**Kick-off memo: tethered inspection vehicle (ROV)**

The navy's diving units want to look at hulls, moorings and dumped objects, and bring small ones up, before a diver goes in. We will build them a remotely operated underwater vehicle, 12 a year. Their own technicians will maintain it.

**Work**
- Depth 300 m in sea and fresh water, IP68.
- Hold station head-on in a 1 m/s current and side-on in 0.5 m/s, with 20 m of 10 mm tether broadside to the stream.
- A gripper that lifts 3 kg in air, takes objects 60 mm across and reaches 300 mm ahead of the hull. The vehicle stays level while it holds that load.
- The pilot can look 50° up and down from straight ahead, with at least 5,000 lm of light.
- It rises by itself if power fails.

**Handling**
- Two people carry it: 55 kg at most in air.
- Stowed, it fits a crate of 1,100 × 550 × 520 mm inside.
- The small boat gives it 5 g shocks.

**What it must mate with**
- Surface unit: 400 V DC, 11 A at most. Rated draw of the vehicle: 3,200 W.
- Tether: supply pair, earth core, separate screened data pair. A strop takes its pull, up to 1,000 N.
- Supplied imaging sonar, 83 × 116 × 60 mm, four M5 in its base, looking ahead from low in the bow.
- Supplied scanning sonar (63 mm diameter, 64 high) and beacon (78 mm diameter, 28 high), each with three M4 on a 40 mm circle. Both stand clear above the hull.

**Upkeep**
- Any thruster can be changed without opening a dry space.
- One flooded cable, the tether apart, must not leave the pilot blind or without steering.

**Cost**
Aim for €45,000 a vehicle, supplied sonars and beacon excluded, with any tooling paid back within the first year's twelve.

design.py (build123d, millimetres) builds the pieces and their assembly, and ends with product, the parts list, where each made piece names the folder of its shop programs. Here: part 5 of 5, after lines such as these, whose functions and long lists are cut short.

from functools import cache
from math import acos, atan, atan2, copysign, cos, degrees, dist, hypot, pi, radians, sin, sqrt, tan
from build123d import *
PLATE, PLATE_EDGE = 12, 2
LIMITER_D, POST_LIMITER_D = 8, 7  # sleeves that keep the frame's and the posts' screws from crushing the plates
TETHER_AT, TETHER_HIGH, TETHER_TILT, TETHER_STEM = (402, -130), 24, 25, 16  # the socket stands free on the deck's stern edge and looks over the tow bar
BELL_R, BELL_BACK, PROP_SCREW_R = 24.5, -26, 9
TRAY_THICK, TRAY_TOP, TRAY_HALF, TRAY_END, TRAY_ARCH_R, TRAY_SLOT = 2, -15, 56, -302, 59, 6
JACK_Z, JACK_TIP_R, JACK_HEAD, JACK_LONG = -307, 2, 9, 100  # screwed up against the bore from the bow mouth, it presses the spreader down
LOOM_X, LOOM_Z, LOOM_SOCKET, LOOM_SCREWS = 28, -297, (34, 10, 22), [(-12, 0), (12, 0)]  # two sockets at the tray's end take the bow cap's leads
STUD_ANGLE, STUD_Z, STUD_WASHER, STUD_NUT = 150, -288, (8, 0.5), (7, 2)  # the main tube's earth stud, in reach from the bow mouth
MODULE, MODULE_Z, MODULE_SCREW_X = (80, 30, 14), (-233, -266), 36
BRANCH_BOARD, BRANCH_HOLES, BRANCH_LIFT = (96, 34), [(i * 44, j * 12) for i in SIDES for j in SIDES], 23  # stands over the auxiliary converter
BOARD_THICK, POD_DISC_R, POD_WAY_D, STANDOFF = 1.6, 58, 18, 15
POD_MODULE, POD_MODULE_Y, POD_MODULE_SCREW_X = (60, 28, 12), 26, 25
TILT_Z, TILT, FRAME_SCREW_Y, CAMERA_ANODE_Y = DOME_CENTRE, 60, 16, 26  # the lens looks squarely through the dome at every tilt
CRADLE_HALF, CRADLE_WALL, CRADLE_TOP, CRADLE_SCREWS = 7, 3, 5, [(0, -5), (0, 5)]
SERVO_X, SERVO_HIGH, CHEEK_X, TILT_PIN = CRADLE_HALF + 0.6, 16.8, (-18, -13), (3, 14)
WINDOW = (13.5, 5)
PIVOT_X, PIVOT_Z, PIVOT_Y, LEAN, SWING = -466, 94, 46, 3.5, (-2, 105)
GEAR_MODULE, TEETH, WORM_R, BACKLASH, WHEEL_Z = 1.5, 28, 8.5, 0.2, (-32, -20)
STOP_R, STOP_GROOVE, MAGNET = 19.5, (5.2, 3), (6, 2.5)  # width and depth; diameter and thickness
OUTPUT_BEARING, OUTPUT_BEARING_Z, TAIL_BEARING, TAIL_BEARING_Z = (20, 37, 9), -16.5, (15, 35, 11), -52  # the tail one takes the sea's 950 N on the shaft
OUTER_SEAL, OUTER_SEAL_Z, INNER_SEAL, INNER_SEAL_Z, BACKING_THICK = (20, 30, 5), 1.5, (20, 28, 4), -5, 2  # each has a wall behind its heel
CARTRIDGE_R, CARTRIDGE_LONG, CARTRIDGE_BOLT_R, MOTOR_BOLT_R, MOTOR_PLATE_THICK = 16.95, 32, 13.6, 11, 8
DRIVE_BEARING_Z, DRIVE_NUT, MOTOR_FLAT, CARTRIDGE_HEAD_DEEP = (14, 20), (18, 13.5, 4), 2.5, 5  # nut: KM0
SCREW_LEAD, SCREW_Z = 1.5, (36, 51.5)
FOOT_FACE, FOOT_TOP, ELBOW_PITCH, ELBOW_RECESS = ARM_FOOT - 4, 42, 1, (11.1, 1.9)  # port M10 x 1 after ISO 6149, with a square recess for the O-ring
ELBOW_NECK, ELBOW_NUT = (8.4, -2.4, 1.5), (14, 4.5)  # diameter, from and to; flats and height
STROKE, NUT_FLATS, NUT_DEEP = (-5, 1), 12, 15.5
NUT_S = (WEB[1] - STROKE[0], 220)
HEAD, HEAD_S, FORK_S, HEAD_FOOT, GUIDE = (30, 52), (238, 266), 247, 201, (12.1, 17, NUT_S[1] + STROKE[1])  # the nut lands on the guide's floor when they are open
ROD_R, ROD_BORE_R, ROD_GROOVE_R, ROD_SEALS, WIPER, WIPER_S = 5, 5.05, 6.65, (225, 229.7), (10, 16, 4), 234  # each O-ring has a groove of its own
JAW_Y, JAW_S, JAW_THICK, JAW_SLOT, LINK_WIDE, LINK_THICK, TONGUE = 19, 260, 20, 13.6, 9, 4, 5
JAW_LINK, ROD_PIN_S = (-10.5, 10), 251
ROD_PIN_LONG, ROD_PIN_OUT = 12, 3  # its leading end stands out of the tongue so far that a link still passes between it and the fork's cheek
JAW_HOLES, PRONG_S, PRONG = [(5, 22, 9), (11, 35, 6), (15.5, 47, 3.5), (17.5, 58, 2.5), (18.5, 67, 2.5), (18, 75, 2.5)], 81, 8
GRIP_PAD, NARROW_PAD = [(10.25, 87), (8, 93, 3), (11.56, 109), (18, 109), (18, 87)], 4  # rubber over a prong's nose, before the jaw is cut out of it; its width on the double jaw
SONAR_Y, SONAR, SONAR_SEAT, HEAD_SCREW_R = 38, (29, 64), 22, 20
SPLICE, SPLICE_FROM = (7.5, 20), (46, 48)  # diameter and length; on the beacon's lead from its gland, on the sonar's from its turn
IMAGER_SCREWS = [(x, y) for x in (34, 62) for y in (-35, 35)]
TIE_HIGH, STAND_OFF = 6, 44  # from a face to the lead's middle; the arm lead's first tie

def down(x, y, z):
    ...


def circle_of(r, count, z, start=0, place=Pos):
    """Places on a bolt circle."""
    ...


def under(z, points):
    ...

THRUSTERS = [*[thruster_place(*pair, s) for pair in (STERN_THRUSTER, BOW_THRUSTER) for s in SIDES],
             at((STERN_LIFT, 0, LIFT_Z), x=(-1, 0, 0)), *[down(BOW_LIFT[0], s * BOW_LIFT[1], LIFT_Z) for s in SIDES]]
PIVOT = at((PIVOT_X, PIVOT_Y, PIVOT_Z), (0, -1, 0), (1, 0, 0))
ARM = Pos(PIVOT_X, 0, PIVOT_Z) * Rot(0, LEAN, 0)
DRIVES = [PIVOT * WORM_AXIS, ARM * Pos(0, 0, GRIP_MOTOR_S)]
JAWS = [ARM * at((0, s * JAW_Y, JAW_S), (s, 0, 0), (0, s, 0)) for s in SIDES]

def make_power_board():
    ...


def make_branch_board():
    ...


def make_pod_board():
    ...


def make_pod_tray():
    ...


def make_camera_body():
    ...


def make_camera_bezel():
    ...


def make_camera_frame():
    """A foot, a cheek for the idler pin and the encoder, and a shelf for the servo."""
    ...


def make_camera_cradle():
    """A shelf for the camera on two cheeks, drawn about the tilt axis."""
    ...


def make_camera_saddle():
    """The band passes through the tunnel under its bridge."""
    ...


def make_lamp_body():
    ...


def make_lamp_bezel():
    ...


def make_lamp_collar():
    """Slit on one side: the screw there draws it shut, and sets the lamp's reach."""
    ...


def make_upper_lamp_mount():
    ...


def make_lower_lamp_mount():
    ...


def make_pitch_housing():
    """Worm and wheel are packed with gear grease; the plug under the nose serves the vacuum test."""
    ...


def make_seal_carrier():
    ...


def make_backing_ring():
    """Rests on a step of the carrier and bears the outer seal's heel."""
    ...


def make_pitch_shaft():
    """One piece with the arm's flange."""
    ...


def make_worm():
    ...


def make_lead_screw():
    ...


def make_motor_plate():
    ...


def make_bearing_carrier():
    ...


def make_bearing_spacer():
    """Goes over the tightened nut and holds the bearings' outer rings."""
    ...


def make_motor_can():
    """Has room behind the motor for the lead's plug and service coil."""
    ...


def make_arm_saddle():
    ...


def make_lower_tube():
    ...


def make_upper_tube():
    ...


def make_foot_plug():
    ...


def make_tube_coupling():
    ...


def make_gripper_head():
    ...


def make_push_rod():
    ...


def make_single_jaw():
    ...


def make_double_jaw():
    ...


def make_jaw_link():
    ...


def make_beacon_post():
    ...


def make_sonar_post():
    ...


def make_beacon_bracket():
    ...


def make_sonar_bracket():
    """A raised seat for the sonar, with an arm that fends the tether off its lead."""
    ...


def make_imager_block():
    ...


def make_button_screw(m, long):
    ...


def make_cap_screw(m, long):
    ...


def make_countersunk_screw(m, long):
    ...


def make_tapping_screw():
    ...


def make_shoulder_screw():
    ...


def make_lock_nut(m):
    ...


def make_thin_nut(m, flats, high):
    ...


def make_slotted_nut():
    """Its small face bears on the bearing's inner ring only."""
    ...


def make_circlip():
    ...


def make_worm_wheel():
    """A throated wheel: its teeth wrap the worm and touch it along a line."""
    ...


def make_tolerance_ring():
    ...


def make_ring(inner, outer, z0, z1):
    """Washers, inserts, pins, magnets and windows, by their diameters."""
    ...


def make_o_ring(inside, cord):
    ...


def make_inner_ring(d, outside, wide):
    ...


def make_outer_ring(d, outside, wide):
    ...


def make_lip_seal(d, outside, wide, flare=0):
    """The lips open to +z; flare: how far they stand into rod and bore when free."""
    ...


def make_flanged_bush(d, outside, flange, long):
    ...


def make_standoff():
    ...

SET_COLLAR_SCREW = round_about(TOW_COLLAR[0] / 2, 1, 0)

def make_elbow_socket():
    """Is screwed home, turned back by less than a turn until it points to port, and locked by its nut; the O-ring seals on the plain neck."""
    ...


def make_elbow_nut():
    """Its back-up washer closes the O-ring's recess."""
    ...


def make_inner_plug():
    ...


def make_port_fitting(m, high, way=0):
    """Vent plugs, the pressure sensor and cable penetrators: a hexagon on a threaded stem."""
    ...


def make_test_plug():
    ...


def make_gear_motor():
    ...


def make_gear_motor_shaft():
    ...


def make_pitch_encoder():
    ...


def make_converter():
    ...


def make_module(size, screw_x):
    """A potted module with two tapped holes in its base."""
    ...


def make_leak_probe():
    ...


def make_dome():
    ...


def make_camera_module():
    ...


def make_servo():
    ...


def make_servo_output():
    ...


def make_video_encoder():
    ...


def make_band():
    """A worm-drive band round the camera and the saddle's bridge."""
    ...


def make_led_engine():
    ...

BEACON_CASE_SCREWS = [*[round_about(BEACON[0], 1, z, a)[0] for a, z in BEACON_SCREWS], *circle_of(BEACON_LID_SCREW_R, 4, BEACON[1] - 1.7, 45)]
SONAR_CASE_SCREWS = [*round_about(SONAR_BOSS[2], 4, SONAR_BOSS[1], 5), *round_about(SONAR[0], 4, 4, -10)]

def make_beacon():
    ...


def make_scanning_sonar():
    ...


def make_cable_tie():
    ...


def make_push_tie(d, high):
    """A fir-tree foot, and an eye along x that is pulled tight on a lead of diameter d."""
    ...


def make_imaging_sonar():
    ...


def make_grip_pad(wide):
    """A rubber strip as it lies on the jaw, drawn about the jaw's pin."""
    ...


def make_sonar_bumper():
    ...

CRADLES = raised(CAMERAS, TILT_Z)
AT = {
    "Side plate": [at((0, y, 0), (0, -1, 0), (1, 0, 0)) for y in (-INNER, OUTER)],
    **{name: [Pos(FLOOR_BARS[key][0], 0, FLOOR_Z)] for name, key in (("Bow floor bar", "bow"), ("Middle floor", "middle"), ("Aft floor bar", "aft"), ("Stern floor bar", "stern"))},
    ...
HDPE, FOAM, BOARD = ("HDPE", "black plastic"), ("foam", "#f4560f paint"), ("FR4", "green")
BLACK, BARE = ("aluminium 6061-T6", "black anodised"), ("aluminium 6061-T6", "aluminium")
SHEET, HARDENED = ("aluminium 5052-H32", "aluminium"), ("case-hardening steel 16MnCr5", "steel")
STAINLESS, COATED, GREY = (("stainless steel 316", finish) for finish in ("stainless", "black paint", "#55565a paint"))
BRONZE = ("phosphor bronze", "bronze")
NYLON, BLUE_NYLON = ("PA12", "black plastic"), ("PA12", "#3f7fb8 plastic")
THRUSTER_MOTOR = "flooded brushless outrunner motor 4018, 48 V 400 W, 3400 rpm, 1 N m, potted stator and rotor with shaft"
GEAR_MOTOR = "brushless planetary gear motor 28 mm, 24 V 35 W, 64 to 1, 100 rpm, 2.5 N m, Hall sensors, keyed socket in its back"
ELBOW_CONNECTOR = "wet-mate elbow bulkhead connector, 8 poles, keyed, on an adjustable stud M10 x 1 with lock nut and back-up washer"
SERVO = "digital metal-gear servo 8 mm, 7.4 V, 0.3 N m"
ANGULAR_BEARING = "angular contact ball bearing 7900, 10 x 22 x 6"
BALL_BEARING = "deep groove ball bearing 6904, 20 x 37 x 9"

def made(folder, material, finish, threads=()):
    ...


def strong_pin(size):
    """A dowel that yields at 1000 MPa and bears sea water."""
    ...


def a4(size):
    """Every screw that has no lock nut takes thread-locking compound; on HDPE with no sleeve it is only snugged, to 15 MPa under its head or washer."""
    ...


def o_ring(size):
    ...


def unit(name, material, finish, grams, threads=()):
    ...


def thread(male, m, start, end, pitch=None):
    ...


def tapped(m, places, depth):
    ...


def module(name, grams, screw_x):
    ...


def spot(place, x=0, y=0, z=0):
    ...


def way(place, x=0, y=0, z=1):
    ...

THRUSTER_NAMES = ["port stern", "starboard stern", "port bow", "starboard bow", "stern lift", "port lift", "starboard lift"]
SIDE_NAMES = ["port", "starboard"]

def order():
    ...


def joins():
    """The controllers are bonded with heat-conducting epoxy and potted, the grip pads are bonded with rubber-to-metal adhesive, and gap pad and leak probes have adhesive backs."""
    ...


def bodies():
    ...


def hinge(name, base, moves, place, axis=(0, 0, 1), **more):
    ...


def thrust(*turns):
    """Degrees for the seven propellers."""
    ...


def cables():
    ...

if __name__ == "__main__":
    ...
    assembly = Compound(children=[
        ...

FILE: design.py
        *[p * make_cap_screw(4, 10) for p in AT["Earth screw"]],  # Earth screw
        *[p * make_countersunk_screw(4, 16) for p in AT["Earth stud"]],  # Earth stud
        *[p * make_ring(4.3, STUD_WASHER[0], 0, STUD_WASHER[1]) for p in AT["Earth washer"]],  # Earth washer
        *[p * make_thin_nut(4, *STUD_NUT) for p in AT["Earth stud nut"]],  # Earth stud nut
        *[p * make_lock_nut(4) for p in AT["Earth lock nut"]],  # Earth lock nut
        *[p * make_converter() for p in AT["Converter"]],  # Converter
        *[p * make_cap_screw(3, 30) for p in AT["Converter screw"]],  # Converter screw
        *[p * make_ring(3, 4.2, 0, 8) for p in AT["Board standoff"]],  # Board standoff
        *[p * make_power_board() for p in AT["Power board"]],  # Power board
        *[p * make_button_screw(3, 6) for p in AT["Power board screw"]],  # Power board screw
        *[p * make_ring(3, 4.2, 0, TRAY_THICK + BRANCH_LIFT) for p in AT["Branch standoff"]],  # Branch standoff
        *[p * make_branch_board() for p in AT["Branch board"]],  # Branch board
        *[p * make_button_screw(3, 6) for p in AT["Branch board screw"]],  # Branch board screw
        *[p * make_module(MODULE, MODULE_SCREW_X) for p in AT["Auxiliary converter"]],  # Auxiliary converter
        *[p * make_module(MODULE, MODULE_SCREW_X) for p in AT["Tether modem"]],  # Tether modem
        *[p * make_button_screw(3, 6) for p in AT["Module screw"]],  # Module screw
        *[p * make_standoff() for p in AT["Pod standoff"]],  # Pod standoff
        *[p * make_pod_tray() for p in AT["Pod tray"]],  # Pod tray
        *[p * make_pod_board() for p in AT["Pod board"]],  # Pod board
        *[p * make_button_screw(4, 8) for p in AT["Pod board screw"]],  # Pod board screw
        *[p * make_leak_probe() for p in AT["Leak probe"]],  # Leak probe
        *[p * make_module(POD_MODULE, POD_MODULE_SCREW_X) for p in AT["Arm driver"]],  # Arm driver
        *[p * make_module(POD_MODULE, POD_MODULE_SCREW_X) for p in AT["Computer"]],  # Computer
        *[p * make_module(POD_MODULE, POD_MODULE_SCREW_X) for p in AT["Inertial unit"]],  # Inertial unit
        *[p * make_camera_body() for p in AT["Camera body"]],  # Camera body
        *[p * make_camera_bezel() for p in AT["Camera bezel"]],  # Camera bezel
        *[p * make_dome() for p in AT["Dome"]],  # Dome
        *[p * make_camera_frame() for p in AT["Camera frame"]],  # Camera frame
        *[p * make_servo() for p in AT["Tilt servo"]],  # Tilt servo
        *[p * make_video_encoder() for p in AT["Video encoder"]],  # Video encoder
        *[p * make_camera_saddle() for p in AT["Camera saddle"]],  # Camera saddle
        *[p * make_camera_cradle() for p in AT["Camera cradle"]],  # Camera cradle
        *[p * make_camera_module() for p in AT["Camera module"]],  # Camera module
        *[p * make_servo_output() for p in AT["Tilt servo output"]],  # Tilt servo output
        *[p * make_o_ring(67, 2) for p in AT["Dome O-ring"]],  # Dome O-ring
        *[p * make_button_screw(3, 16) for p in AT["Dome screw"]],  # Dome screw
        *[p * make_cap_screw(3, 10) for p in AT["Camera frame screw"]],  # Camera frame screw
        *[p * make_cap_screw(2, 6) for p in AT["Camera module screw"]],  # Camera module screw
        *[p * make_ring(0, TILT_PIN[0], 0, TILT_PIN[1]) for p in AT["Tilt pin"]],  # Tilt pin
        *[p * make_tapping_screw() for p in AT["Tapping screw"]],  # Tapping screw
        *[p * make_band() for p in AT["Camera band"]],  # Camera band
        *[p * make_ring(4, 5, -8, 0) for p in AT["Saddle insert"]],  # Saddle insert
        *[p * make_ring(4.3, 12, 0, 1) for p in AT["Camera saddle washer"]],  # Camera saddle washer
        *[p * make_button_screw(4, 20) for p in AT["Camera saddle screw"]],  # Camera saddle screw
        *[p * make_lamp_body() for p in AT["Lamp body"]],  # Lamp body
        *[p * make_lamp_bezel() for p in AT["Lamp bezel"]],  # Lamp bezel
        *[p * make_ring(0, 2 * WINDOW[0], 0, WINDOW[1]) for p in AT["Lamp window"]],  # Lamp window
        *[p * make_led_engine() for p in AT["LED engine"]],  # LED engine
        *[p * make_lamp_collar() for p in AT["Lamp collar"]],  # Lamp collar
        *[p * make_o_ring(21.5, 1.5) for p in AT["Lamp O-ring"]],  # Lamp O-ring
        *[p * make_cap_screw(2, 12) for p in AT["Lamp bezel screw"]],  # Lamp bezel screw
        *[p * make_port_fitting(10, 16, 5) for p in AT["Lamp penetrator"]],  # Lamp penetrator
        *[p * make_button_screw(4, 35) for p in AT["Lamp clamp screw"]],  # Lamp clamp screw
        *[p * make_upper_lamp_mount() for p in AT["Upper lamp mount"]],  # Upper lamp mount
        *[p * make_lower_lamp_mount() for p in AT["Lower lamp mount"]],  # Lower lamp mount
        *[p * make_button_screw(5, 20) for p in AT["Lamp mount screw"]],  # Lamp mount screw
        *[p * make_pitch_housing() for p in AT["Pitch housing"]],  # Pitch housing
        *[p * make_seal_carrier() for p in AT["Seal carrier"]],  # Seal carrier
        *[p * make_pitch_shaft() for p in AT["Pitch shaft"]],  # Pitch shaft
        *[p * make_backing_ring() for p in AT["Backing ring"]],  # Backing ring
        *[p * make_arm_saddle() for p in AT["Arm saddle"]],  # Arm saddle
        *[p * make_worm_wheel() for p in AT["Worm wheel"]],  # Worm wheel
        *[p * make_tolerance_ring() for p in AT["Tolerance ring"]],  # Tolerance ring
        *[p * make_o_ring(44.5, 2) for p in AT["Carrier O-ring"]],  # Carrier O-ring
        *[p * make_cap_screw(4, 10) for p in AT["Carrier screw"]],  # Carrier screw
        *[p * make_lip_seal(*OUTER_SEAL) for p in AT["Outer shaft seal"]],  # Outer shaft seal
        *[p * make_lip_seal(*INNER_SEAL) for p in AT["Inner shaft seal"]],  # Inner shaft seal
        *[p * make_outer_ring(*OUTPUT_BEARING) for p in AT["Output bearing outer"]],  # Output bearing outer
        *[p * make_inner_ring(*OUTPUT_BEARING) for p in AT["Output bearing inner"]],  # Output bearing inner
        *[p * make_outer_ring(*TAIL_BEARING) for p in AT["Tail bearing outer"]],  # Tail bearing outer
        *[p * make_inner_ring(*TAIL_BEARING) for p in AT["Tail bearing inner"]],  # Tail bearing inner
        *[p * make_circlip() for p in AT["Shaft circlip"]],  # Shaft circlip
        *[p * make_ring(0, MAGNET[0], 0, MAGNET[1]) for p in AT["Encoder magnet"]],  # Encoder magnet
        *[p * make_pitch_encoder() for p in AT["Pitch encoder"]],  # Pitch encoder
        *[p * make_cap_screw(3, 10) for p in AT["Encoder screw"]],  # Encoder screw
        *[p * make_test_plug() for p in AT["Test plug"]],  # Test plug
        *[p * make_ring(0, 5, 0, 12) for p in AT["Stop pin"]],  # Stop pin
        *[p * make_cap_screw(5, 16) for p in AT["Flange screw"]],  # Flange screw
        *[p * make_countersunk_screw(5, 20) for p in AT["Arm saddle screw"]],  # Arm saddle screw
        *[p * make_ring(5.3, 15, 0, 1.2) for p in AT["Pitch housing washer"]],  # Pitch housing washer
        *[p * make_button_screw(5, 20) for p in AT["Pitch housing screw"]],  # Pitch housing screw
        *[p * make_worm() for p in AT["Worm"]],  # Worm
        *[p * make_lead_screw() for p in AT["Lead screw"]],  # Lead screw
        *[p * make_motor_can() for p in AT["Motor can"]],  # Motor can
        *[p * make_flanged_bush(8, 10, 15, 7.5) for p in AT["Worm bush"]],  # Worm bush
        *[p * make_o_ring(34.5, 2) for p in AT["Can O-ring"]],  # Can O-ring
        *[p * make_cap_screw(4, 12) for p in AT["Can screw"]],  # Can screw
        *[p * make_gear_motor() for p in AT["Gear motor"]],  # Gear motor
        *[p * make_gear_motor_shaft() for p in AT["Gear motor shaft"]],  # Gear motor shaft
        *[p * make_motor_plate() for p in AT["Motor plate"]],  # Motor plate
        *[p * make_bearing_carrier() for p in AT["Bearing carrier"]],  # Bearing carrier
        *[p * make_bearing_spacer() for p in AT["Bearing spacer"]],  # Bearing spacer
        *[p * make_countersunk_screw(3, 12) for p in AT["Gear motor screw"]],  # Gear motor screw
        *[p * make_outer_ring(10, 22, 6) for p in AT["Drive bearing outer"]],  # Drive bearing outer
        *[p * make_inner_ring(10, 22, 6) for p in AT["Drive bearing inner"]],  # Drive bearing inner
        *[p * make_slotted_nut() for p in AT["Drive nut"]],  # Drive nut
        *[p * make_cap_screw(2.5, 25) for p in AT["Worm cartridge screw"]],  # Worm cartridge screw
        *[p * make_cap_screw(2.5, 35) for p in AT["Grip cartridge screw"]],  # Grip cartridge screw
        *[p * make_lower_tube() for p in AT["Lower tube"]],  # Lower tube
        *[p * make_upper_tube() for p in AT["Upper tube"]],  # Upper tube
        *[p * make_foot_plug() for p in AT["Foot plug"]],  # Foot plug
        *[p * make_tube_coupling() for p in AT["Tube coupling"]],  # Tube coupling
        *[p * make_gripper_head() for p in AT["Gripper head"]],  # Gripper head
        *[p * make_push_rod() for p in AT["Push rod"]],  # Push rod
        *[p * make_o_ring(30.5, 2) for p in AT["Arm O-ring"]],  # Arm O-ring
        *[p * make_button_screw(3, 8) for p in AT["Tube screw"]],  # Tube screw
        *[p * make_elbow_socket() for p in AT["Elbow socket"]],  # Elbow socket
        *[p * make_elbow_nut() for p in AT["Elbow nut"]],  # Elbow nut

        *[p * make_o_ring(8.1, 1.6) for p in AT["Elbow O-ring"]],  # Elbow O-ring
        *[p * make_inner_plug() for p in AT["Inner plug"]],  # Inner plug
        *[p * make_o_ring(9.5, 2) for p in AT["Rod seal"]],  # Rod seal
        *[p * make_lip_seal(*WIPER) for p in AT["Rod wiper"]],  # Rod wiper
        *[p * make_ring(0, 5, -4, 0) for p in AT["Pin plug"]],  # Pin plug
        *[p * make_button_screw(3, 6) for p in AT["Gripper head screw"]],  # Gripper head screw
        *[p * make_single_jaw() for p in AT["Single jaw"]],  # Single jaw
        *[p * make_double_jaw() for p in AT["Double jaw"]],  # Double jaw
        *[p * make_grip_pad(PRONG) for p in AT["Wide grip pad"]],  # Wide grip pad
        *[p * make_grip_pad(NARROW_PAD) for p in AT["Narrow grip pad"]],  # Narrow grip pad
        *[p * make_jaw_link() for p in AT["Jaw link"]],  # Jaw link
        *[p * make_ring(0, 4, 0, ROD_PIN_LONG) for p in AT["Rod pin"]],  # Rod pin
        *[p * make_ring(0, 4, 0, 20) for p in AT["Link pin"]],  # Link pin
        *[p * make_shoulder_screw() for p in AT["Jaw pin"]],  # Jaw pin
        *[p * make_lock_nut(4) for p in AT["Jaw pin nut"]],  # Jaw pin nut
        *[p * make_beacon_post() for p in AT["Beacon post"]],  # Beacon post
        *[p * make_sonar_post() for p in AT["Sonar post"]],  # Sonar post
        *[p * make_button_screw(5, 20) for p in AT["Post screw"]],  # Post screw
        *[p * make_ring(5.3, POST_LIMITER_D, -PLATE, 0) for p in AT["Post sleeve"]],  # Post sleeve
        *[p * make_beacon_bracket() for p in AT["Beacon bracket"]],  # Beacon bracket
        *[p * make_sonar_bracket() for p in AT["Sonar bracket"]],  # Sonar bracket
        *[p * make_countersunk_screw(5, 20) for p in AT["Post top screw"]],  # Post top screw
        *[p * make_beacon() for p in AT["Beacon"]],  # Beacon
        *[p * make_scanning_sonar() for p in AT["Scanning sonar"]],  # Scanning sonar
        *[p * make_cap_screw(4, 12) for p in AT["Head screw"]],  # Head screw
        *[p * make_button_screw(3, 6) for p in AT["Case screw"]],  # Case screw
        *[p * make_tapping_screw() for p in AT["Lug screw"]],  # Lug screw
        *[p * make_ring(5, SPLICE[0], 0, SPLICE[1]) for p in AT["Cable splice"]],  # Cable splice
        *[p * make_cable_tie() for p in AT["Cable tie"]],  # Cable tie
        *[p * make_push_tie(5, TIE_HIGH) for p in AT["Lead tie"]],  # Lead tie
        *[p * make_push_tie(6, TIE_HIGH) for p in AT["Thruster lead tie"]],  # Thruster lead tie
        *[p * make_push_tie(5, STAND_OFF) for p in AT["Stand-off tie"]],  # Stand-off tie
        *[p * make_imager_block() for p in AT["Imager block"]],  # Imager block
        *[p * make_imaging_sonar() for p in AT["Imaging sonar"]],  # Imaging sonar
        *[p * make_sonar_bumper() for p in AT["Sonar bumper"]],  # Sonar bumper
        *[p * make_button_screw(5, 30) for p in AT["Imager screw"]],  # Imager screw
    ])

    product = {
        "name": "Inspection ROV with gripper arm, 300 m",
        "yearly": 12,
        "pieces": {
            "Side plate": made("side_plate", *HDPE),
            "Bow floor bar": made("bow_floor_bar", *HDPE),
            "Middle floor": made("middle_floor", *HDPE),
            "Aft floor bar": made("aft_floor_bar", *HDPE),
            "Stern floor bar": made("stern_floor_bar", *HDPE),
            "Barrel nut": unit("cross dowel barrel nut M6, 10 x 12, slotted, A4", "stainless steel 316", "stainless", 5.6, [thread(False, 6, (-5, 0, -6), (5, 0, -6))]),
            "Floor washer": a4("ISO7089 M6"),
            "Floor screw": a4("ISO7380 M6x45"),
            "Deck": made("deck", *HDPE),
            "Deck hanger": made("deck_hanger", *BLACK),
            "Deck washer": unit("large washer ISO7093 M6, 18 x 1.6, A4", "stainless steel 316", "stainless", 2.8),
            "Hanger foot screw": a4("ISO7380 M6x25"),
            "Frame screw": a4("ISO7380 M6x25"),
            "Screw sleeve": unit("compression limiter sleeve for M6, 8 x 12, A4", "stainless steel 316", "stainless", 1.7),
            "Tie bar": made("tie_bar", *COATED),
            "Data plate": made("data_plate", *GREY),
            "Data plate screw": a4("ISO7380 M4x20"),
            "Data plate nut": a4("ISO10511 M4"),
            "Tow bar screw": a4("ISO7380 M4x10"),
            "Tow bar": made("tow_bar", *STAINLESS),
            "Tow collar": unit("set collar DIN705 A20, 20 x 32 x 14, A4", "stainless steel 316", "stainless", 52, tapped(6, SET_COLLAR_SCREW, 6)),
            "Tow collar screw": a4("ISO4026 M6x6"),
            "Tether block": made("tether_block", *NYLON),
            "Tether block insert": {"bought": "INSERT M4x8"},
            "Tether block washer": unit("large washer ISO7093 M4, 12 x 1, A4", "stainless steel 316", "stainless", 0.8),
            "Tether block screw": a4("ISO7380 M4x20"),
            "Tether socket": unit("wet-mate hybrid panel connector M16 on a moulded whip, 400 V 15 A supply, earth and a screened data pair, keyed", "stainless steel 316", "stainless", 62,
                                  [thread(True, 16, (0, 0, 0), (0, 0, -TETHER_STEM)), thread(True, 20, (0, 0, 6), (0, 0, 16), 1)]),
            "Tether socket nut": a4("ISO4035 M16x1.5"),
            "Tether dummy plug": unit("wet-mate dummy plug with locking sleeve", "acetal and polyurethane", "yellow plastic", 20, [thread(False, 20, (0, 0, 8), (0, 0, 16), 1)]),
            "Ballast": made("ballast", *COATED),
            "Ballast washer": a4("ISO7089 M5"),
            "Ballast screw": a4("ISO7380 M5x25"),
            "Float": made("float", *FOAM),
            "Float pillar": made("float_pillar", *BLACK),
            "Float washer": unit("large washer ISO7093 M8, 24 x 2, A4", "stainless steel 316", "stainless", 6),
            "Float bolt": a4("ISO4762 M8x20"),
            "Pillar screw": a4("ISO7380 M8x30"),
            "Nozzle": made("nozzle", *NYLON),
            "Guarded nozzle": made("guarded_nozzle", *NYLON),
            "Small nozzle": made("small_nozzle", *NYLON),
            "Right propeller": made("right_propeller", *BLUE_NYLON),
            "Left propeller": made("left_propeller", *BLUE_NYLON),
            "Small left propeller": made("small_left_propeller", *BLUE_NYLON),
            "Small right propeller": made("small_right_propeller", *BLUE_NYLON),
            "Motor base": made("motor_base", *BLACK),
            "Thruster stator": unit(THRUSTER_MOTOR, "laminated steel and copper, potted", "copper", 135),
            "Thruster rotor": unit(THRUSTER_MOTOR, "stainless steel with coated magnets", "stainless", 170, tapped(3, circle_of(PROP_SCREW_R, 2, BELL_BACK, place=down), 4)),
            "Nose cone": made("nose_cone", *NYLON),
            "Nozzle insert": {"bought": "INSERT M4x8"},
            "Thruster bush": unit("flanged plain bush 6 x 8 x 8, flange 12, plastic, water-lubricated", "PPS-GF40", "grey plastic", 0.4),
            "Lead sleeve": unit("rubber grommet sleeve for 3.5 mm cable, 6 long", "rubber CR", "black rubber", 0.1),
            "Shaft collar": made("shaft_collar", *STAINLESS),
            "Collar screw": a4("ISO4026 M3x4"),
            "Propeller screw": a4("ISO4762 M3x10"),
            "Thruster controller": unit("sensorless speed controller 48 V 15 A, RS-485, with solder holes for its leads, pressure-tolerant, for potting", "aluminium and FR4", "black plastic", 17),
            "Controller cup": made("controller_cup", *BLACK),
            "Cup sleeve": unit("rubber grommet sleeve for 6 mm cable, 10 long", "rubber CR", "black rubber", 0.3),
            "Potting resin": unit("two-part polyurethane potting resin for sea water, 5 ml", "polyurethane resin", "black plastic", 7),
            "Nose screw": a4("ISO4762 M3x45"),
            "Thruster washer": unit("large washer ISO7093 M4, 12 x 1, A4", "stainless steel 316", "stainless", 0.8),
            "Thruster screw": a4("ISO7380 M4x20"),
            "Thruster bracket": made("thruster_bracket", *BLACK),
            "Port bow bracket": made("port_bow_bracket", *BLACK),
            "Starboard bow bracket": made("starboard_bow_bracket", *BLACK),
            "Bow bracket screw": a4("ISO7380 M4x25"),
            "Bracket screw": a4("ISO7380 M4x12"),
            "Bracket bolt": a4("ISO7380 M6x30"),
            "Bracket nut": a4("ISO7040 M6"),
            "Main tube": made("main_tube", *BLACK),
            "Pod tube": made("pod_tube", *BLACK),
            "Port cap": made("port_cap", *BLACK),
            "Blank cap": made("blank_cap", *BLACK),
            "Cap O-ring": o_ring("114x3.5"),
            "Cap screw": a4("ISO7380 M4x12"),
            "Socket": unit("wet-mate bulkhead connector M10, 8 poles, 600 V, 10 A a pole, keyed, with face O-ring", "stainless steel 316", "stainless", 22, [thread(True, 10, (0, 0, 0), (0, 0, -10)), thread(True, 14, (0, 0, 6), (0, 0, 16), 1)]),
            "Plug": unit("wet-mate cable plug, 8 poles, 600 V, 10 A a pole, keyed, with locking sleeve", "acetal and polyurethane", "black plastic", 12, [thread(False, 14, (0, 0, 8), (0, 0, 16), 1)]),
            "Tether gland": unit("cable penetrator gland M16 for 8 mm cable, with face O-ring", "aluminium", "black anodised", 20, [thread(True, 16, (0, 0, 0), (0, 0, -10))]),
            "Vent plug": unit("vacuum port M16 with cover and face O-ring", "aluminium", "red anodised", 16, [thread(True, 16, (0, 0, 0), (0, 0, -10))]),
            "Depth sensor": unit("pressure sensor 50 bar, M10, 5 V, with face O-ring", "stainless steel 316", "stainless", 25, [thread(True, 10, (0, 0, 0), (0, 0, -10))]),
            "Housing clamp": made("housing_clamp", *HDPE),
            "Clamp washer": a4("ISO7089 M6"),
            "Clamp bolt": a4("ISO4762 M6x65"),
            "Clamp nut": a4("ISO7040 M6"),
            "Pod plate": made("pod_plate", *BLACK),
            "Pod plate screw": a4("ISO4762 M5x16"),
            "Pod spacer": made("pod_spacer", *BLACK),
            "Pod screw": a4("ISO7380 M6x35"),
            "Pod tie screw": a4("ISO7380 M4x8"),
            "Anode": unit("zinc disc anode 30 x 8", "zinc", "#4a4d50 zinc", 38),
            "Anode screw": a4("ISO7380 M6x16"),
            "Small anode": unit("zinc disc anode 20 x 6", "zinc", "#4a4d50 zinc", 12.7),
            "Small anode screw": a4("ISO7380 M4x10"),
            "Power tray": made("power_tray", *SHEET),
            "Heat spreader": made("heat_spreader", *BARE),
            "Gap pad": unit("heat-conducting gap pad 1 mm, 3 W/mK, with a slip film and an adhesive back", "silicone", "grey rubber", 63),
            "Jack screw": unit("levelling foot M6 x 100 with a crowned swivel pad", "brass", "brass", 34, [thread(True, 6, (0, 0, -JACK_HEAD), (0, 0, -JACK_HEAD - JACK_LONG))]),
            "Jack nut": a4("ISO4035 M6"),
            "Loom socket": unit("panel socket, 8 poles of 20 A and 8 for data, keyed, with an earthing shell", "aluminium and PBT", "black plastic", 20, tapped(3, under(0, LOOM_SCREWS), 6)),
            "Loom plug": unit("latching cable plug, 8 poles of 20 A and 8 for data, keyed, with an earthing shell", "aluminium and PBT", "black plastic", 18),
            "Loom socket screw": a4("ISO7380 M3x6"),
            "Tray screw": a4("ISO4762 M4x10"),
            "Earth terminal": unit("bare ring terminal 2.5 mm2, M4", "copper", "tin", 1.4),
            "Earth screw": a4("ISO4762 M4x10"),
            "Earth stud": unit("self-sealing countersunk screw M4 x 16 with an O-ring under its head, 100 bar, A4", "stainless steel 316", "stainless", 1.9, [thread(True, 4, (0, 0, -3), (0, 0, -16))]),
            "Earth washer": unit("serrated lock washer DIN6798 A4.3, 8 x 0.5, A4", "stainless steel 316", "stainless", 0.15),
            "Earth stud nut": a4("ISO4035 M4"),
            "Earth lock nut": a4("ISO10511 M4"),
            "Converter": unit("isolated DC converter, full brick on a terminal carrier, 400 V to 48 V, 3000 W, 97 % efficient, fused input, thermal cut-out", "aluminium and epoxy", "black plastic", 330),
            "Converter screw": a4("ISO4762 M3x30"),
            "Board standoff": {"bought": "STANDOFF M3x8"},
            "Power board": made("power_board", *BOARD),
            "Power board screw": a4("ISO7380 M3x6"),
            "Branch standoff": {"bought": "STANDOFF M3x25"},
            "Branch board": made("branch_board", *BOARD),
            "Branch board screw": a4("ISO7380 M3x6"),
            "Auxiliary converter": module("isolated DC converter 400 V to 24 V, 240 W, fused input", 75, MODULE_SCREW_X),
            "Tether modem": module("two-wire Ethernet modem for a twisted pair, with switch, six isolated RS-485 ports and two sensor ports, 24 V 4 W", 45, MODULE_SCREW_X),
            "Module screw": a4("ISO7380 M3x6"),
            "Pod standoff": unit("hexagon pillar M4, 15 high with stud, nickel-plated brass", "brass", "nickel", 5, [thread(True, 4, (0, 0, 0), (0, 0, -8)), thread(False, 4, (0, 0, STANDOFF), (0, 0, STANDOFF - 9))]),
            "Pod tray": made("pod_tray", *SHEET),
            "Pod board": made("pod_board", *BOARD),
            "Pod board screw": a4("ISO7380 M4x8"),
            "Leak probe": unit("leak probe with adhesive back, 5 V", "FR4 and sponge", "blue plastic", 0.3),
            "Arm driver": module("brushless servo driver 24 V 5 A, Hall and encoder inputs", 30, POD_MODULE_SCREW_X),
            "Computer": module("single-board computer with Ethernet switch, 24 V 8 W", 35, POD_MODULE_SCREW_X),
            "Inertial unit": module("inertial unit with compass, 24 V 1 W", 35, POD_MODULE_SCREW_X),
            "Camera body": made("camera_body", *BLACK),
            "Camera bezel": made("camera_bezel", *BLACK),
            "Dome": unit("optical dome 60 x 4 with flange, for 500 m", "acrylic", "clear", 45),
            "Camera frame": made("camera_frame", *NYLON),
            "Tilt servo": unit(SERVO, "aluminium", "blue anodised", 8),
            "Video encoder": unit("IP video encoder board 24 V 3 W, with 7.4 V servo output and a keyed socket", "FR4", "green plastic", 9),
            "Camera saddle": made("camera_saddle", *NYLON),
            "Camera cradle": made("camera_cradle", *NYLON),
            "Camera module": unit("low-light HD camera module 14 x 14 with lens, 5 V 1 W", "aluminium and glass", "grey anodised", 5, tapped(2, under(CRADLE_TOP, CRADLE_SCREWS), 5)),
            "Tilt servo output": unit(SERVO, "steel", "steel", 0.6),
            "Dome O-ring": o_ring("67x2"),
            "Dome screw": a4("ISO7380 M3x16"),
            "Camera frame screw": a4("ISO4762 M3x10"),
            "Camera module screw": a4("ISO4762 M2x6"),
            "Tilt pin": a4("ISO2338 3x14"),
            "Tapping screw": a4("TAPPING 2.2x6.5"),
            "Camera band": {**unit("worm-drive hose clip 70 to 90, 12 wide, A4", "stainless steel 316", "stainless", 28), "flexible": True},
            "Saddle insert": {"bought": "INSERT M4x8"},
            "Camera saddle washer": unit("large washer ISO7093 M4, 12 x 1, A4", "stainless steel 316", "stainless", 0.8),
            "Camera saddle screw": a4("ISO7380 M4x20"),
            "Lamp body": made("lamp_body", *BLACK),
            "Lamp bezel": made("lamp_bezel", *BLACK),
            "Lamp window": unit("borosilicate window 27 x 5", "glass", "clear", 6.4),
            "LED engine": unit("LED lamp engine 24 V 14 W, 1500 lm, with reflector, driver and thermal cut-back", "aluminium", "#d8d2a0 plastic", 16),
            "Lamp collar": made("lamp_collar", *NYLON),
            "Lamp O-ring": o_ring("21.5x1.5"),
            "Lamp bezel screw": a4("ISO4762 M2x12"),
            "Lamp penetrator": unit("cable penetrator gland M10 for 5 mm cable, with face O-ring", "aluminium", "black anodised", 8, [thread(True, 10, (0, 0, 0), (0, 0, -10))]),
            "Lamp clamp screw": a4("ISO7380 M4x35"),
            "Upper lamp mount": made("upper_lamp_mount", *BLACK),
            "Lower lamp mount": made("lower_lamp_mount", *BLACK),
            "Lamp mount screw": a4("ISO7380 M5x20"),
            "Pitch housing": made("pitch_housing", *BLACK),
            "Seal carrier": made("seal_carrier", *BLACK),
            "Pitch shaft": made("pitch_shaft", *COATED),
            "Backing ring": made("backing_ring", *BARE),
            "Arm saddle": made("arm_saddle", *BLACK),
            "Worm wheel": unit("throated worm wheel, module 1.5, 28 teeth, for a single-start 17 mm worm, bored to order", "bronze CuSn12Ni", "bronze", 147),
            "Tolerance ring": unit("tolerance ring AN 20 x 18, slips at 28 to 36 N m", "stainless spring steel 301", "stainless", 4),
            "Carrier O-ring": o_ring("44.5x2"),
            "Carrier screw": a4("ISO4762 M4x10"),
            "Outer shaft seal": unit("rotary shaft seal 20 x 30 x 5, spring-energised, 100 bar", "rubber NBR", "black rubber", 3),
            "Inner shaft seal": unit("rotary shaft seal 20 x 28 x 4, spring-energised, 100 bar", "rubber NBR", "black rubber", 2),
            "Output bearing outer": unit(BALL_BEARING, "bearing steel", "steel", 25),
            "Output bearing inner": unit(BALL_BEARING, "bearing steel", "steel", 12),
            "Tail bearing outer": {"bought": "BEARING 6202"},
            "Tail bearing inner": {"bought": "BEARING 6202"},
            "Shaft circlip": unit("shaft circlip DIN 471 15 x 1, groove 14.3 x 1.1", "spring steel", "steel", 0.7),
            "Encoder magnet": {"bought": "MAGNET 6x2.5"},
            "Pitch encoder": unit("potted on-axis absolute magnetic encoder, 12 bit, 5 V, for 300 m", "epoxy", "black plastic", 16),
            "Encoder screw": a4("ISO4762 M3x10"),
            "Test plug": unit("vacuum test plug M5 with face O-ring", "stainless steel 316", "stainless", 4, [thread(True, 5, (0, 0, 0), (0, 0, -8))]),
            "Stop pin": strong_pin("5x12"),
            "Flange screw": a4("ISO4762 M5x16"),
            "Arm saddle screw": a4("ISO10642 M5x20"),
            "Pitch housing washer": unit("large washer ISO7093 M5, 15 x 1.2, A4", "stainless steel 316", "stainless", 1.5),
            "Pitch housing screw": a4("ISO7380 M5x20"),
            "Worm": made("worm", *HARDENED),
            "Lead screw": made("lead_screw", *STAINLESS, [thread(True, 8, (0, 0, SCREW_Z[0]), (0, 0, SCREW_Z[1]), SCREW_LEAD)]),
            "Motor can": made("motor_can", *BLACK),
            "Worm bush": unit("flanged plain bush 8 x 10 x 7.5, flange 15, plastic", "acetal (POM)", "white plastic", 0.5),
            "Can O-ring": o_ring("34.5x2"),
            "Can screw": a4("ISO4762 M4x12"),
            "Gear motor": unit(GEAR_MOTOR, "steel", "steel", 185, tapped(3, circle_of(MOTOR_BOLT_R, 4, 0, 45), 5)),
            "Gear motor shaft": unit(GEAR_MOTOR, "steel C45", "steel", 5),
            "Motor plate": made("motor_plate", *BARE),
            "Bearing carrier": made("bearing_carrier", *BARE),
            "Bearing spacer": made("bearing_spacer", *BARE),
            "Gear motor screw": a4("ISO10642 M3x12"),
            "Drive bearing outer": unit(ANGULAR_BEARING, "bearing steel", "steel", 6),
            "Drive bearing inner": unit(ANGULAR_BEARING, "bearing steel", "steel", 3),
            "Drive nut": unit("slotted lock nut KM0, M10 x 0.75, 18 x 4", "steel C45", "steel", 4, [thread(False, 10, (0, 0, 0), (0, 0, DRIVE_NUT[2]), 0.75)]),
            "Worm cartridge screw": a4("ISO4762 M2.5x25"),
            "Grip cartridge screw": a4("ISO4762 M2.5x35"),
            "Lower tube": made("lower_tube", *BLACK),
            "Upper tube": made("upper_tube", *BLACK),
            "Foot plug": made("foot_plug", *BLACK),
            "Tube coupling": made("tube_coupling", *BLACK),
            "Gripper head": made("gripper_head", *BLACK),
            "Push rod": made("push_rod", *BRONZE, [thread(False, 8, (0, 0, NUT_S[0]), (0, 0, NUT_S[0] + NUT_DEEP), SCREW_LEAD)]),
            "Arm O-ring": o_ring("30.5x2"),
            "Tube screw": a4("ISO7380 M3x8"),
            "Elbow socket": unit(ELBOW_CONNECTOR, "stainless steel 316", "stainless", 41, [thread(True, 10, (0, 0, ELBOW_NECK[1]), (0, 0, -10), ELBOW_PITCH), thread(True, 14, (0, 10, 13), (0, 18, 13), 1),
                                                                                         thread(True, 10, (0, 0, ELBOW_NECK[2]), (0, 0, ELBOW_NUT[1] + ELBOW_PITCH), ELBOW_PITCH)]),
            "Elbow nut": unit(ELBOW_CONNECTOR, "stainless steel 316", "stainless", 4, [thread(False, 10, (0, 0, 1), (0, 0, ELBOW_NUT[1]), ELBOW_PITCH)]),
            "Elbow O-ring": o_ring("8.1x1.6"),
            "Inner plug": unit("round miniature latching plug, 12 poles of 3 A, keyed", "PBT", "white plastic", 0.5),
            "Rod seal": o_ring("9.5x2"),
            "Rod wiper": unit("metal-cased rod wiper seal 10 x 16 x 4", "rubber NBR", "black rubber", 1),
            "Pin plug": a4("ISO4026 M5x4"),
            "Gripper head screw": a4("ISO7380 M3x6"),
            "Single jaw": made("single_jaw", *BLACK),
            "Double jaw": made("double_jaw", *BLACK),
            "Wide grip pad": unit("soft neoprene strip 3 x 8 x 23, roughened for bonding", "rubber CR", "black rubber", 0.7),
            "Narrow grip pad": unit("soft neoprene strip 3 x 4 x 23, roughened for bonding", "rubber CR", "black rubber", 0.3),
            "Jaw link": made("jaw_link", *STAINLESS),
            "Rod pin": strong_pin(f"4x{ROD_PIN_LONG}"),
            "Link pin": strong_pin("4x20"),
            "Jaw pin": unit("low-head shoulder screw 5 x 30, M4, A4", "stainless steel 316", "stainless", 7, [thread(True, 4, (0, 0, -HEAD[0]), (0, 0, -HEAD[0] - 7))]),
            "Jaw pin nut": a4("ISO10511 M4"),
            "Beacon post": made("beacon_post", *BLACK),
            "Sonar post": made("sonar_post", *BLACK),
            "Post screw": a4("ISO7380 M5x20"),
            "Post sleeve": unit("compression limiter sleeve for M5, 7 x 12, A4", "stainless steel 316", "stainless", 1.6),
            "Beacon bracket": made("beacon_bracket", *NYLON),
            "Sonar bracket": made("sonar_bracket", *NYLON),
            "Post top screw": a4("ISO10642 M5x20"),
            "Beacon": unit("acoustic positioning beacon 24 V 5 W, for 300 m", "aluminium and polyurethane", "black anodised", 300,
                           tapped(4, circle_of(HEAD_SCREW_R, 3, 0, 30, down), 8) + tapped(3, BEACON_CASE_SCREWS, 6.5)),
            "Scanning sonar": unit("scanning sonar 700 kHz, 24 V 4 W, for 750 m", "aluminium and polyurethane", "black anodised", 330,
                                   tapped(4, circle_of(HEAD_SCREW_R, 3, 0, 30, down), 8) + tapped(3, SONAR_CASE_SCREWS, 6.5)),
            "Head screw": a4("ISO4762 M4x12"),
            "Case screw": a4("ISO7380 M3x6"),
            "Lug screw": a4("TAPPING 2.2x6.5"),
            "Cable splice": unit("adhesive-lined splice sleeve for 5 mm cable", "rubber", "white rubber", 0.6),
            "Cable tie": unit("cable tie 3.6 x 100", "PA6", "black plastic", 0.4),
            "Lead tie": unit("fir-tree push-mount cable tie 3.6 x 100, for a 4.5 mm hole", "PA6", "black plastic", 0.5),
            "Thruster lead tie": unit("fir-tree push-mount cable tie 3.6 x 150, for a 4.5 mm hole", "PA6", "black plastic", 0.6),
            "Stand-off tie": unit("fir-tree push-mount cable tie on a 40 mm stand-off, for a 4.5 mm hole", "PA6", "black plastic", 1.7),
            "Imager block": made("imager_block", *HDPE),
            "Imaging sonar": unit("multibeam imaging sonar 24 V 15 W, for 300 m", "aluminium and polyurethane", "black plastic", 970, tapped(5, under(0, IMAGER_SCREWS), 8)),
            "Sonar bumper": unit("rubber bumper band for the imaging sonar", "rubber EPDM", "#1470b4 rubber", 26),
            "Imager screw": a4("ISO7380 M5x30"),
        },
        "bodies": bodies(),
        "joins": joins(),
        "joints": [
            *[hinge(f"{name} thruster", "frame", f"{name} propeller", place) for name, place in zip(THRUSTER_NAMES, THRUSTERS)],
            hinge("pitch", "frame", "arm", PIVOT, range=list(SWING)),
            hinge("worm", "frame", "worm", DRIVES[0]),
            {"name": "grip", "type": "slide", "on": "arm", "moves": "rod", "at": spot(ARM, z=ROD_PIN_S), "axis": way(ARM), "range": list(STROKE)},
            hinge("lead screw", "arm", "lead screw", DRIVES[1]),
            *[hinge(f"{side} jaw", "arm", f"{side} jaw", place) for side, place in zip(SIDE_NAMES, JAWS)],
            *[hinge(f"{side} link", "rod", f"{side} link", place) for side, place in zip(SIDE_NAMES, AT["Jaw link"])],
            *[hinge(f"{side} tilt", "frame", f"{side} camera", place, (1, 0, 0), range=[-TILT, TILT]) for side, place in zip(SIDE_NAMES, CRADLES)],
        ],
        "stops": [
            *[{"joint": "pitch", "at": end, "between": ["Stop pin-1", "Seal carrier-1"]} for end in SWING],
            *[{"joint": "grip", "at": end, "between": ["Push rod-1", stop]} for end, stop in zip(STROKE, ("Upper tube-1", "Gripper head-1"))],
        ],
        "loops": [{"between": [f"{side} link", f"{side} jaw"], "at": spot(place, *JAW_LINK, TONGUE), "axis": way(place)} for side, place in zip(SIDE_NAMES, JAWS)],
        "couples": [
            {"follows": "worm", "drive": "pitch", "ratio": -TEETH, "between": ["Worm-1", "Worm wheel-1"]},
            {"follows": "lead screw", "drive": "grip", "ratio": -360 / SCREW_LEAD, "between": ["Lead screw-1", "Push rod-1"]},
        ],
        # Pitch: 2.5 N m x 28 x 0.32, less 2 N m in the seals, gives 20 N m. Grip: 1.5 N m on a 1.5 lead at 0.29, less 100 N in the seals; 115 N at the jaws' tips.
        # Ratings and peaks are set by the drivers' current limits; the grip is homed on its closed stop at a tenth of its limit.
        "drives": [
            *[{"joint": f"{name} thruster", "by": [f"Thruster stator-{k + 1}", f"Thruster rotor-{k + 1}"], "rated": 1, "peak": 1.4, "speed": 20400} for k, name in enumerate(THRUSTER_NAMES)],
            {"joint": "pitch", "by": ["Gear motor-1", "Gear motor shaft-1"], "rated": 16, "peak": 21, "speed": 21},
            {"joint": "grip", "by": ["Gear motor-2", "Gear motor shaft-2"], "rated": 1700, "peak": 2000, "speed": 2.5},
            *[{"joint": f"{side} tilt", "by": [f"Tilt servo-{k + 1}", f"Tilt servo output-{k + 1}"], "rated": 0.1, "peak": 0.3, "speed": 60} for k, side in enumerate(SIDE_NAMES)],
        ],
        "tools": [{"on": "Gripper head-1", "at": spot(ARM, z=JAW_S + 60), "payload_kg": 3}],
        "balances": True,  # it swims
        "cables": cables(),
        "order": order(),
        "show": [
            {"light": True, "seconds": 0.3},
            {"move": {**thrust(1080, -1080, -1080, 1080, 720, -720, 720), "port tilt": 40, "starboard tilt": -30}, "seconds": 1.2},
            {"move": {**thrust(1800, -1800, -1800, 1800, 1440, -1440, 1440), "pitch": 95, "grip": STROKE[1], "starboard tilt": 40}, "seconds": 2},
            {"move": {"grip": STROKE[0]}, "seconds": 1.2},
            {"move": {**thrust(720, -720, -720, 720, 0, 0, 0), "pitch": 20, "port tilt": -25, "starboard tilt": -25}, "seconds": 1.8},
        ],
        "spec": {"grams": 48000, "size": [1000, 490, 465], "volts": 400, "watts": 3200, "ip": 68},
    }
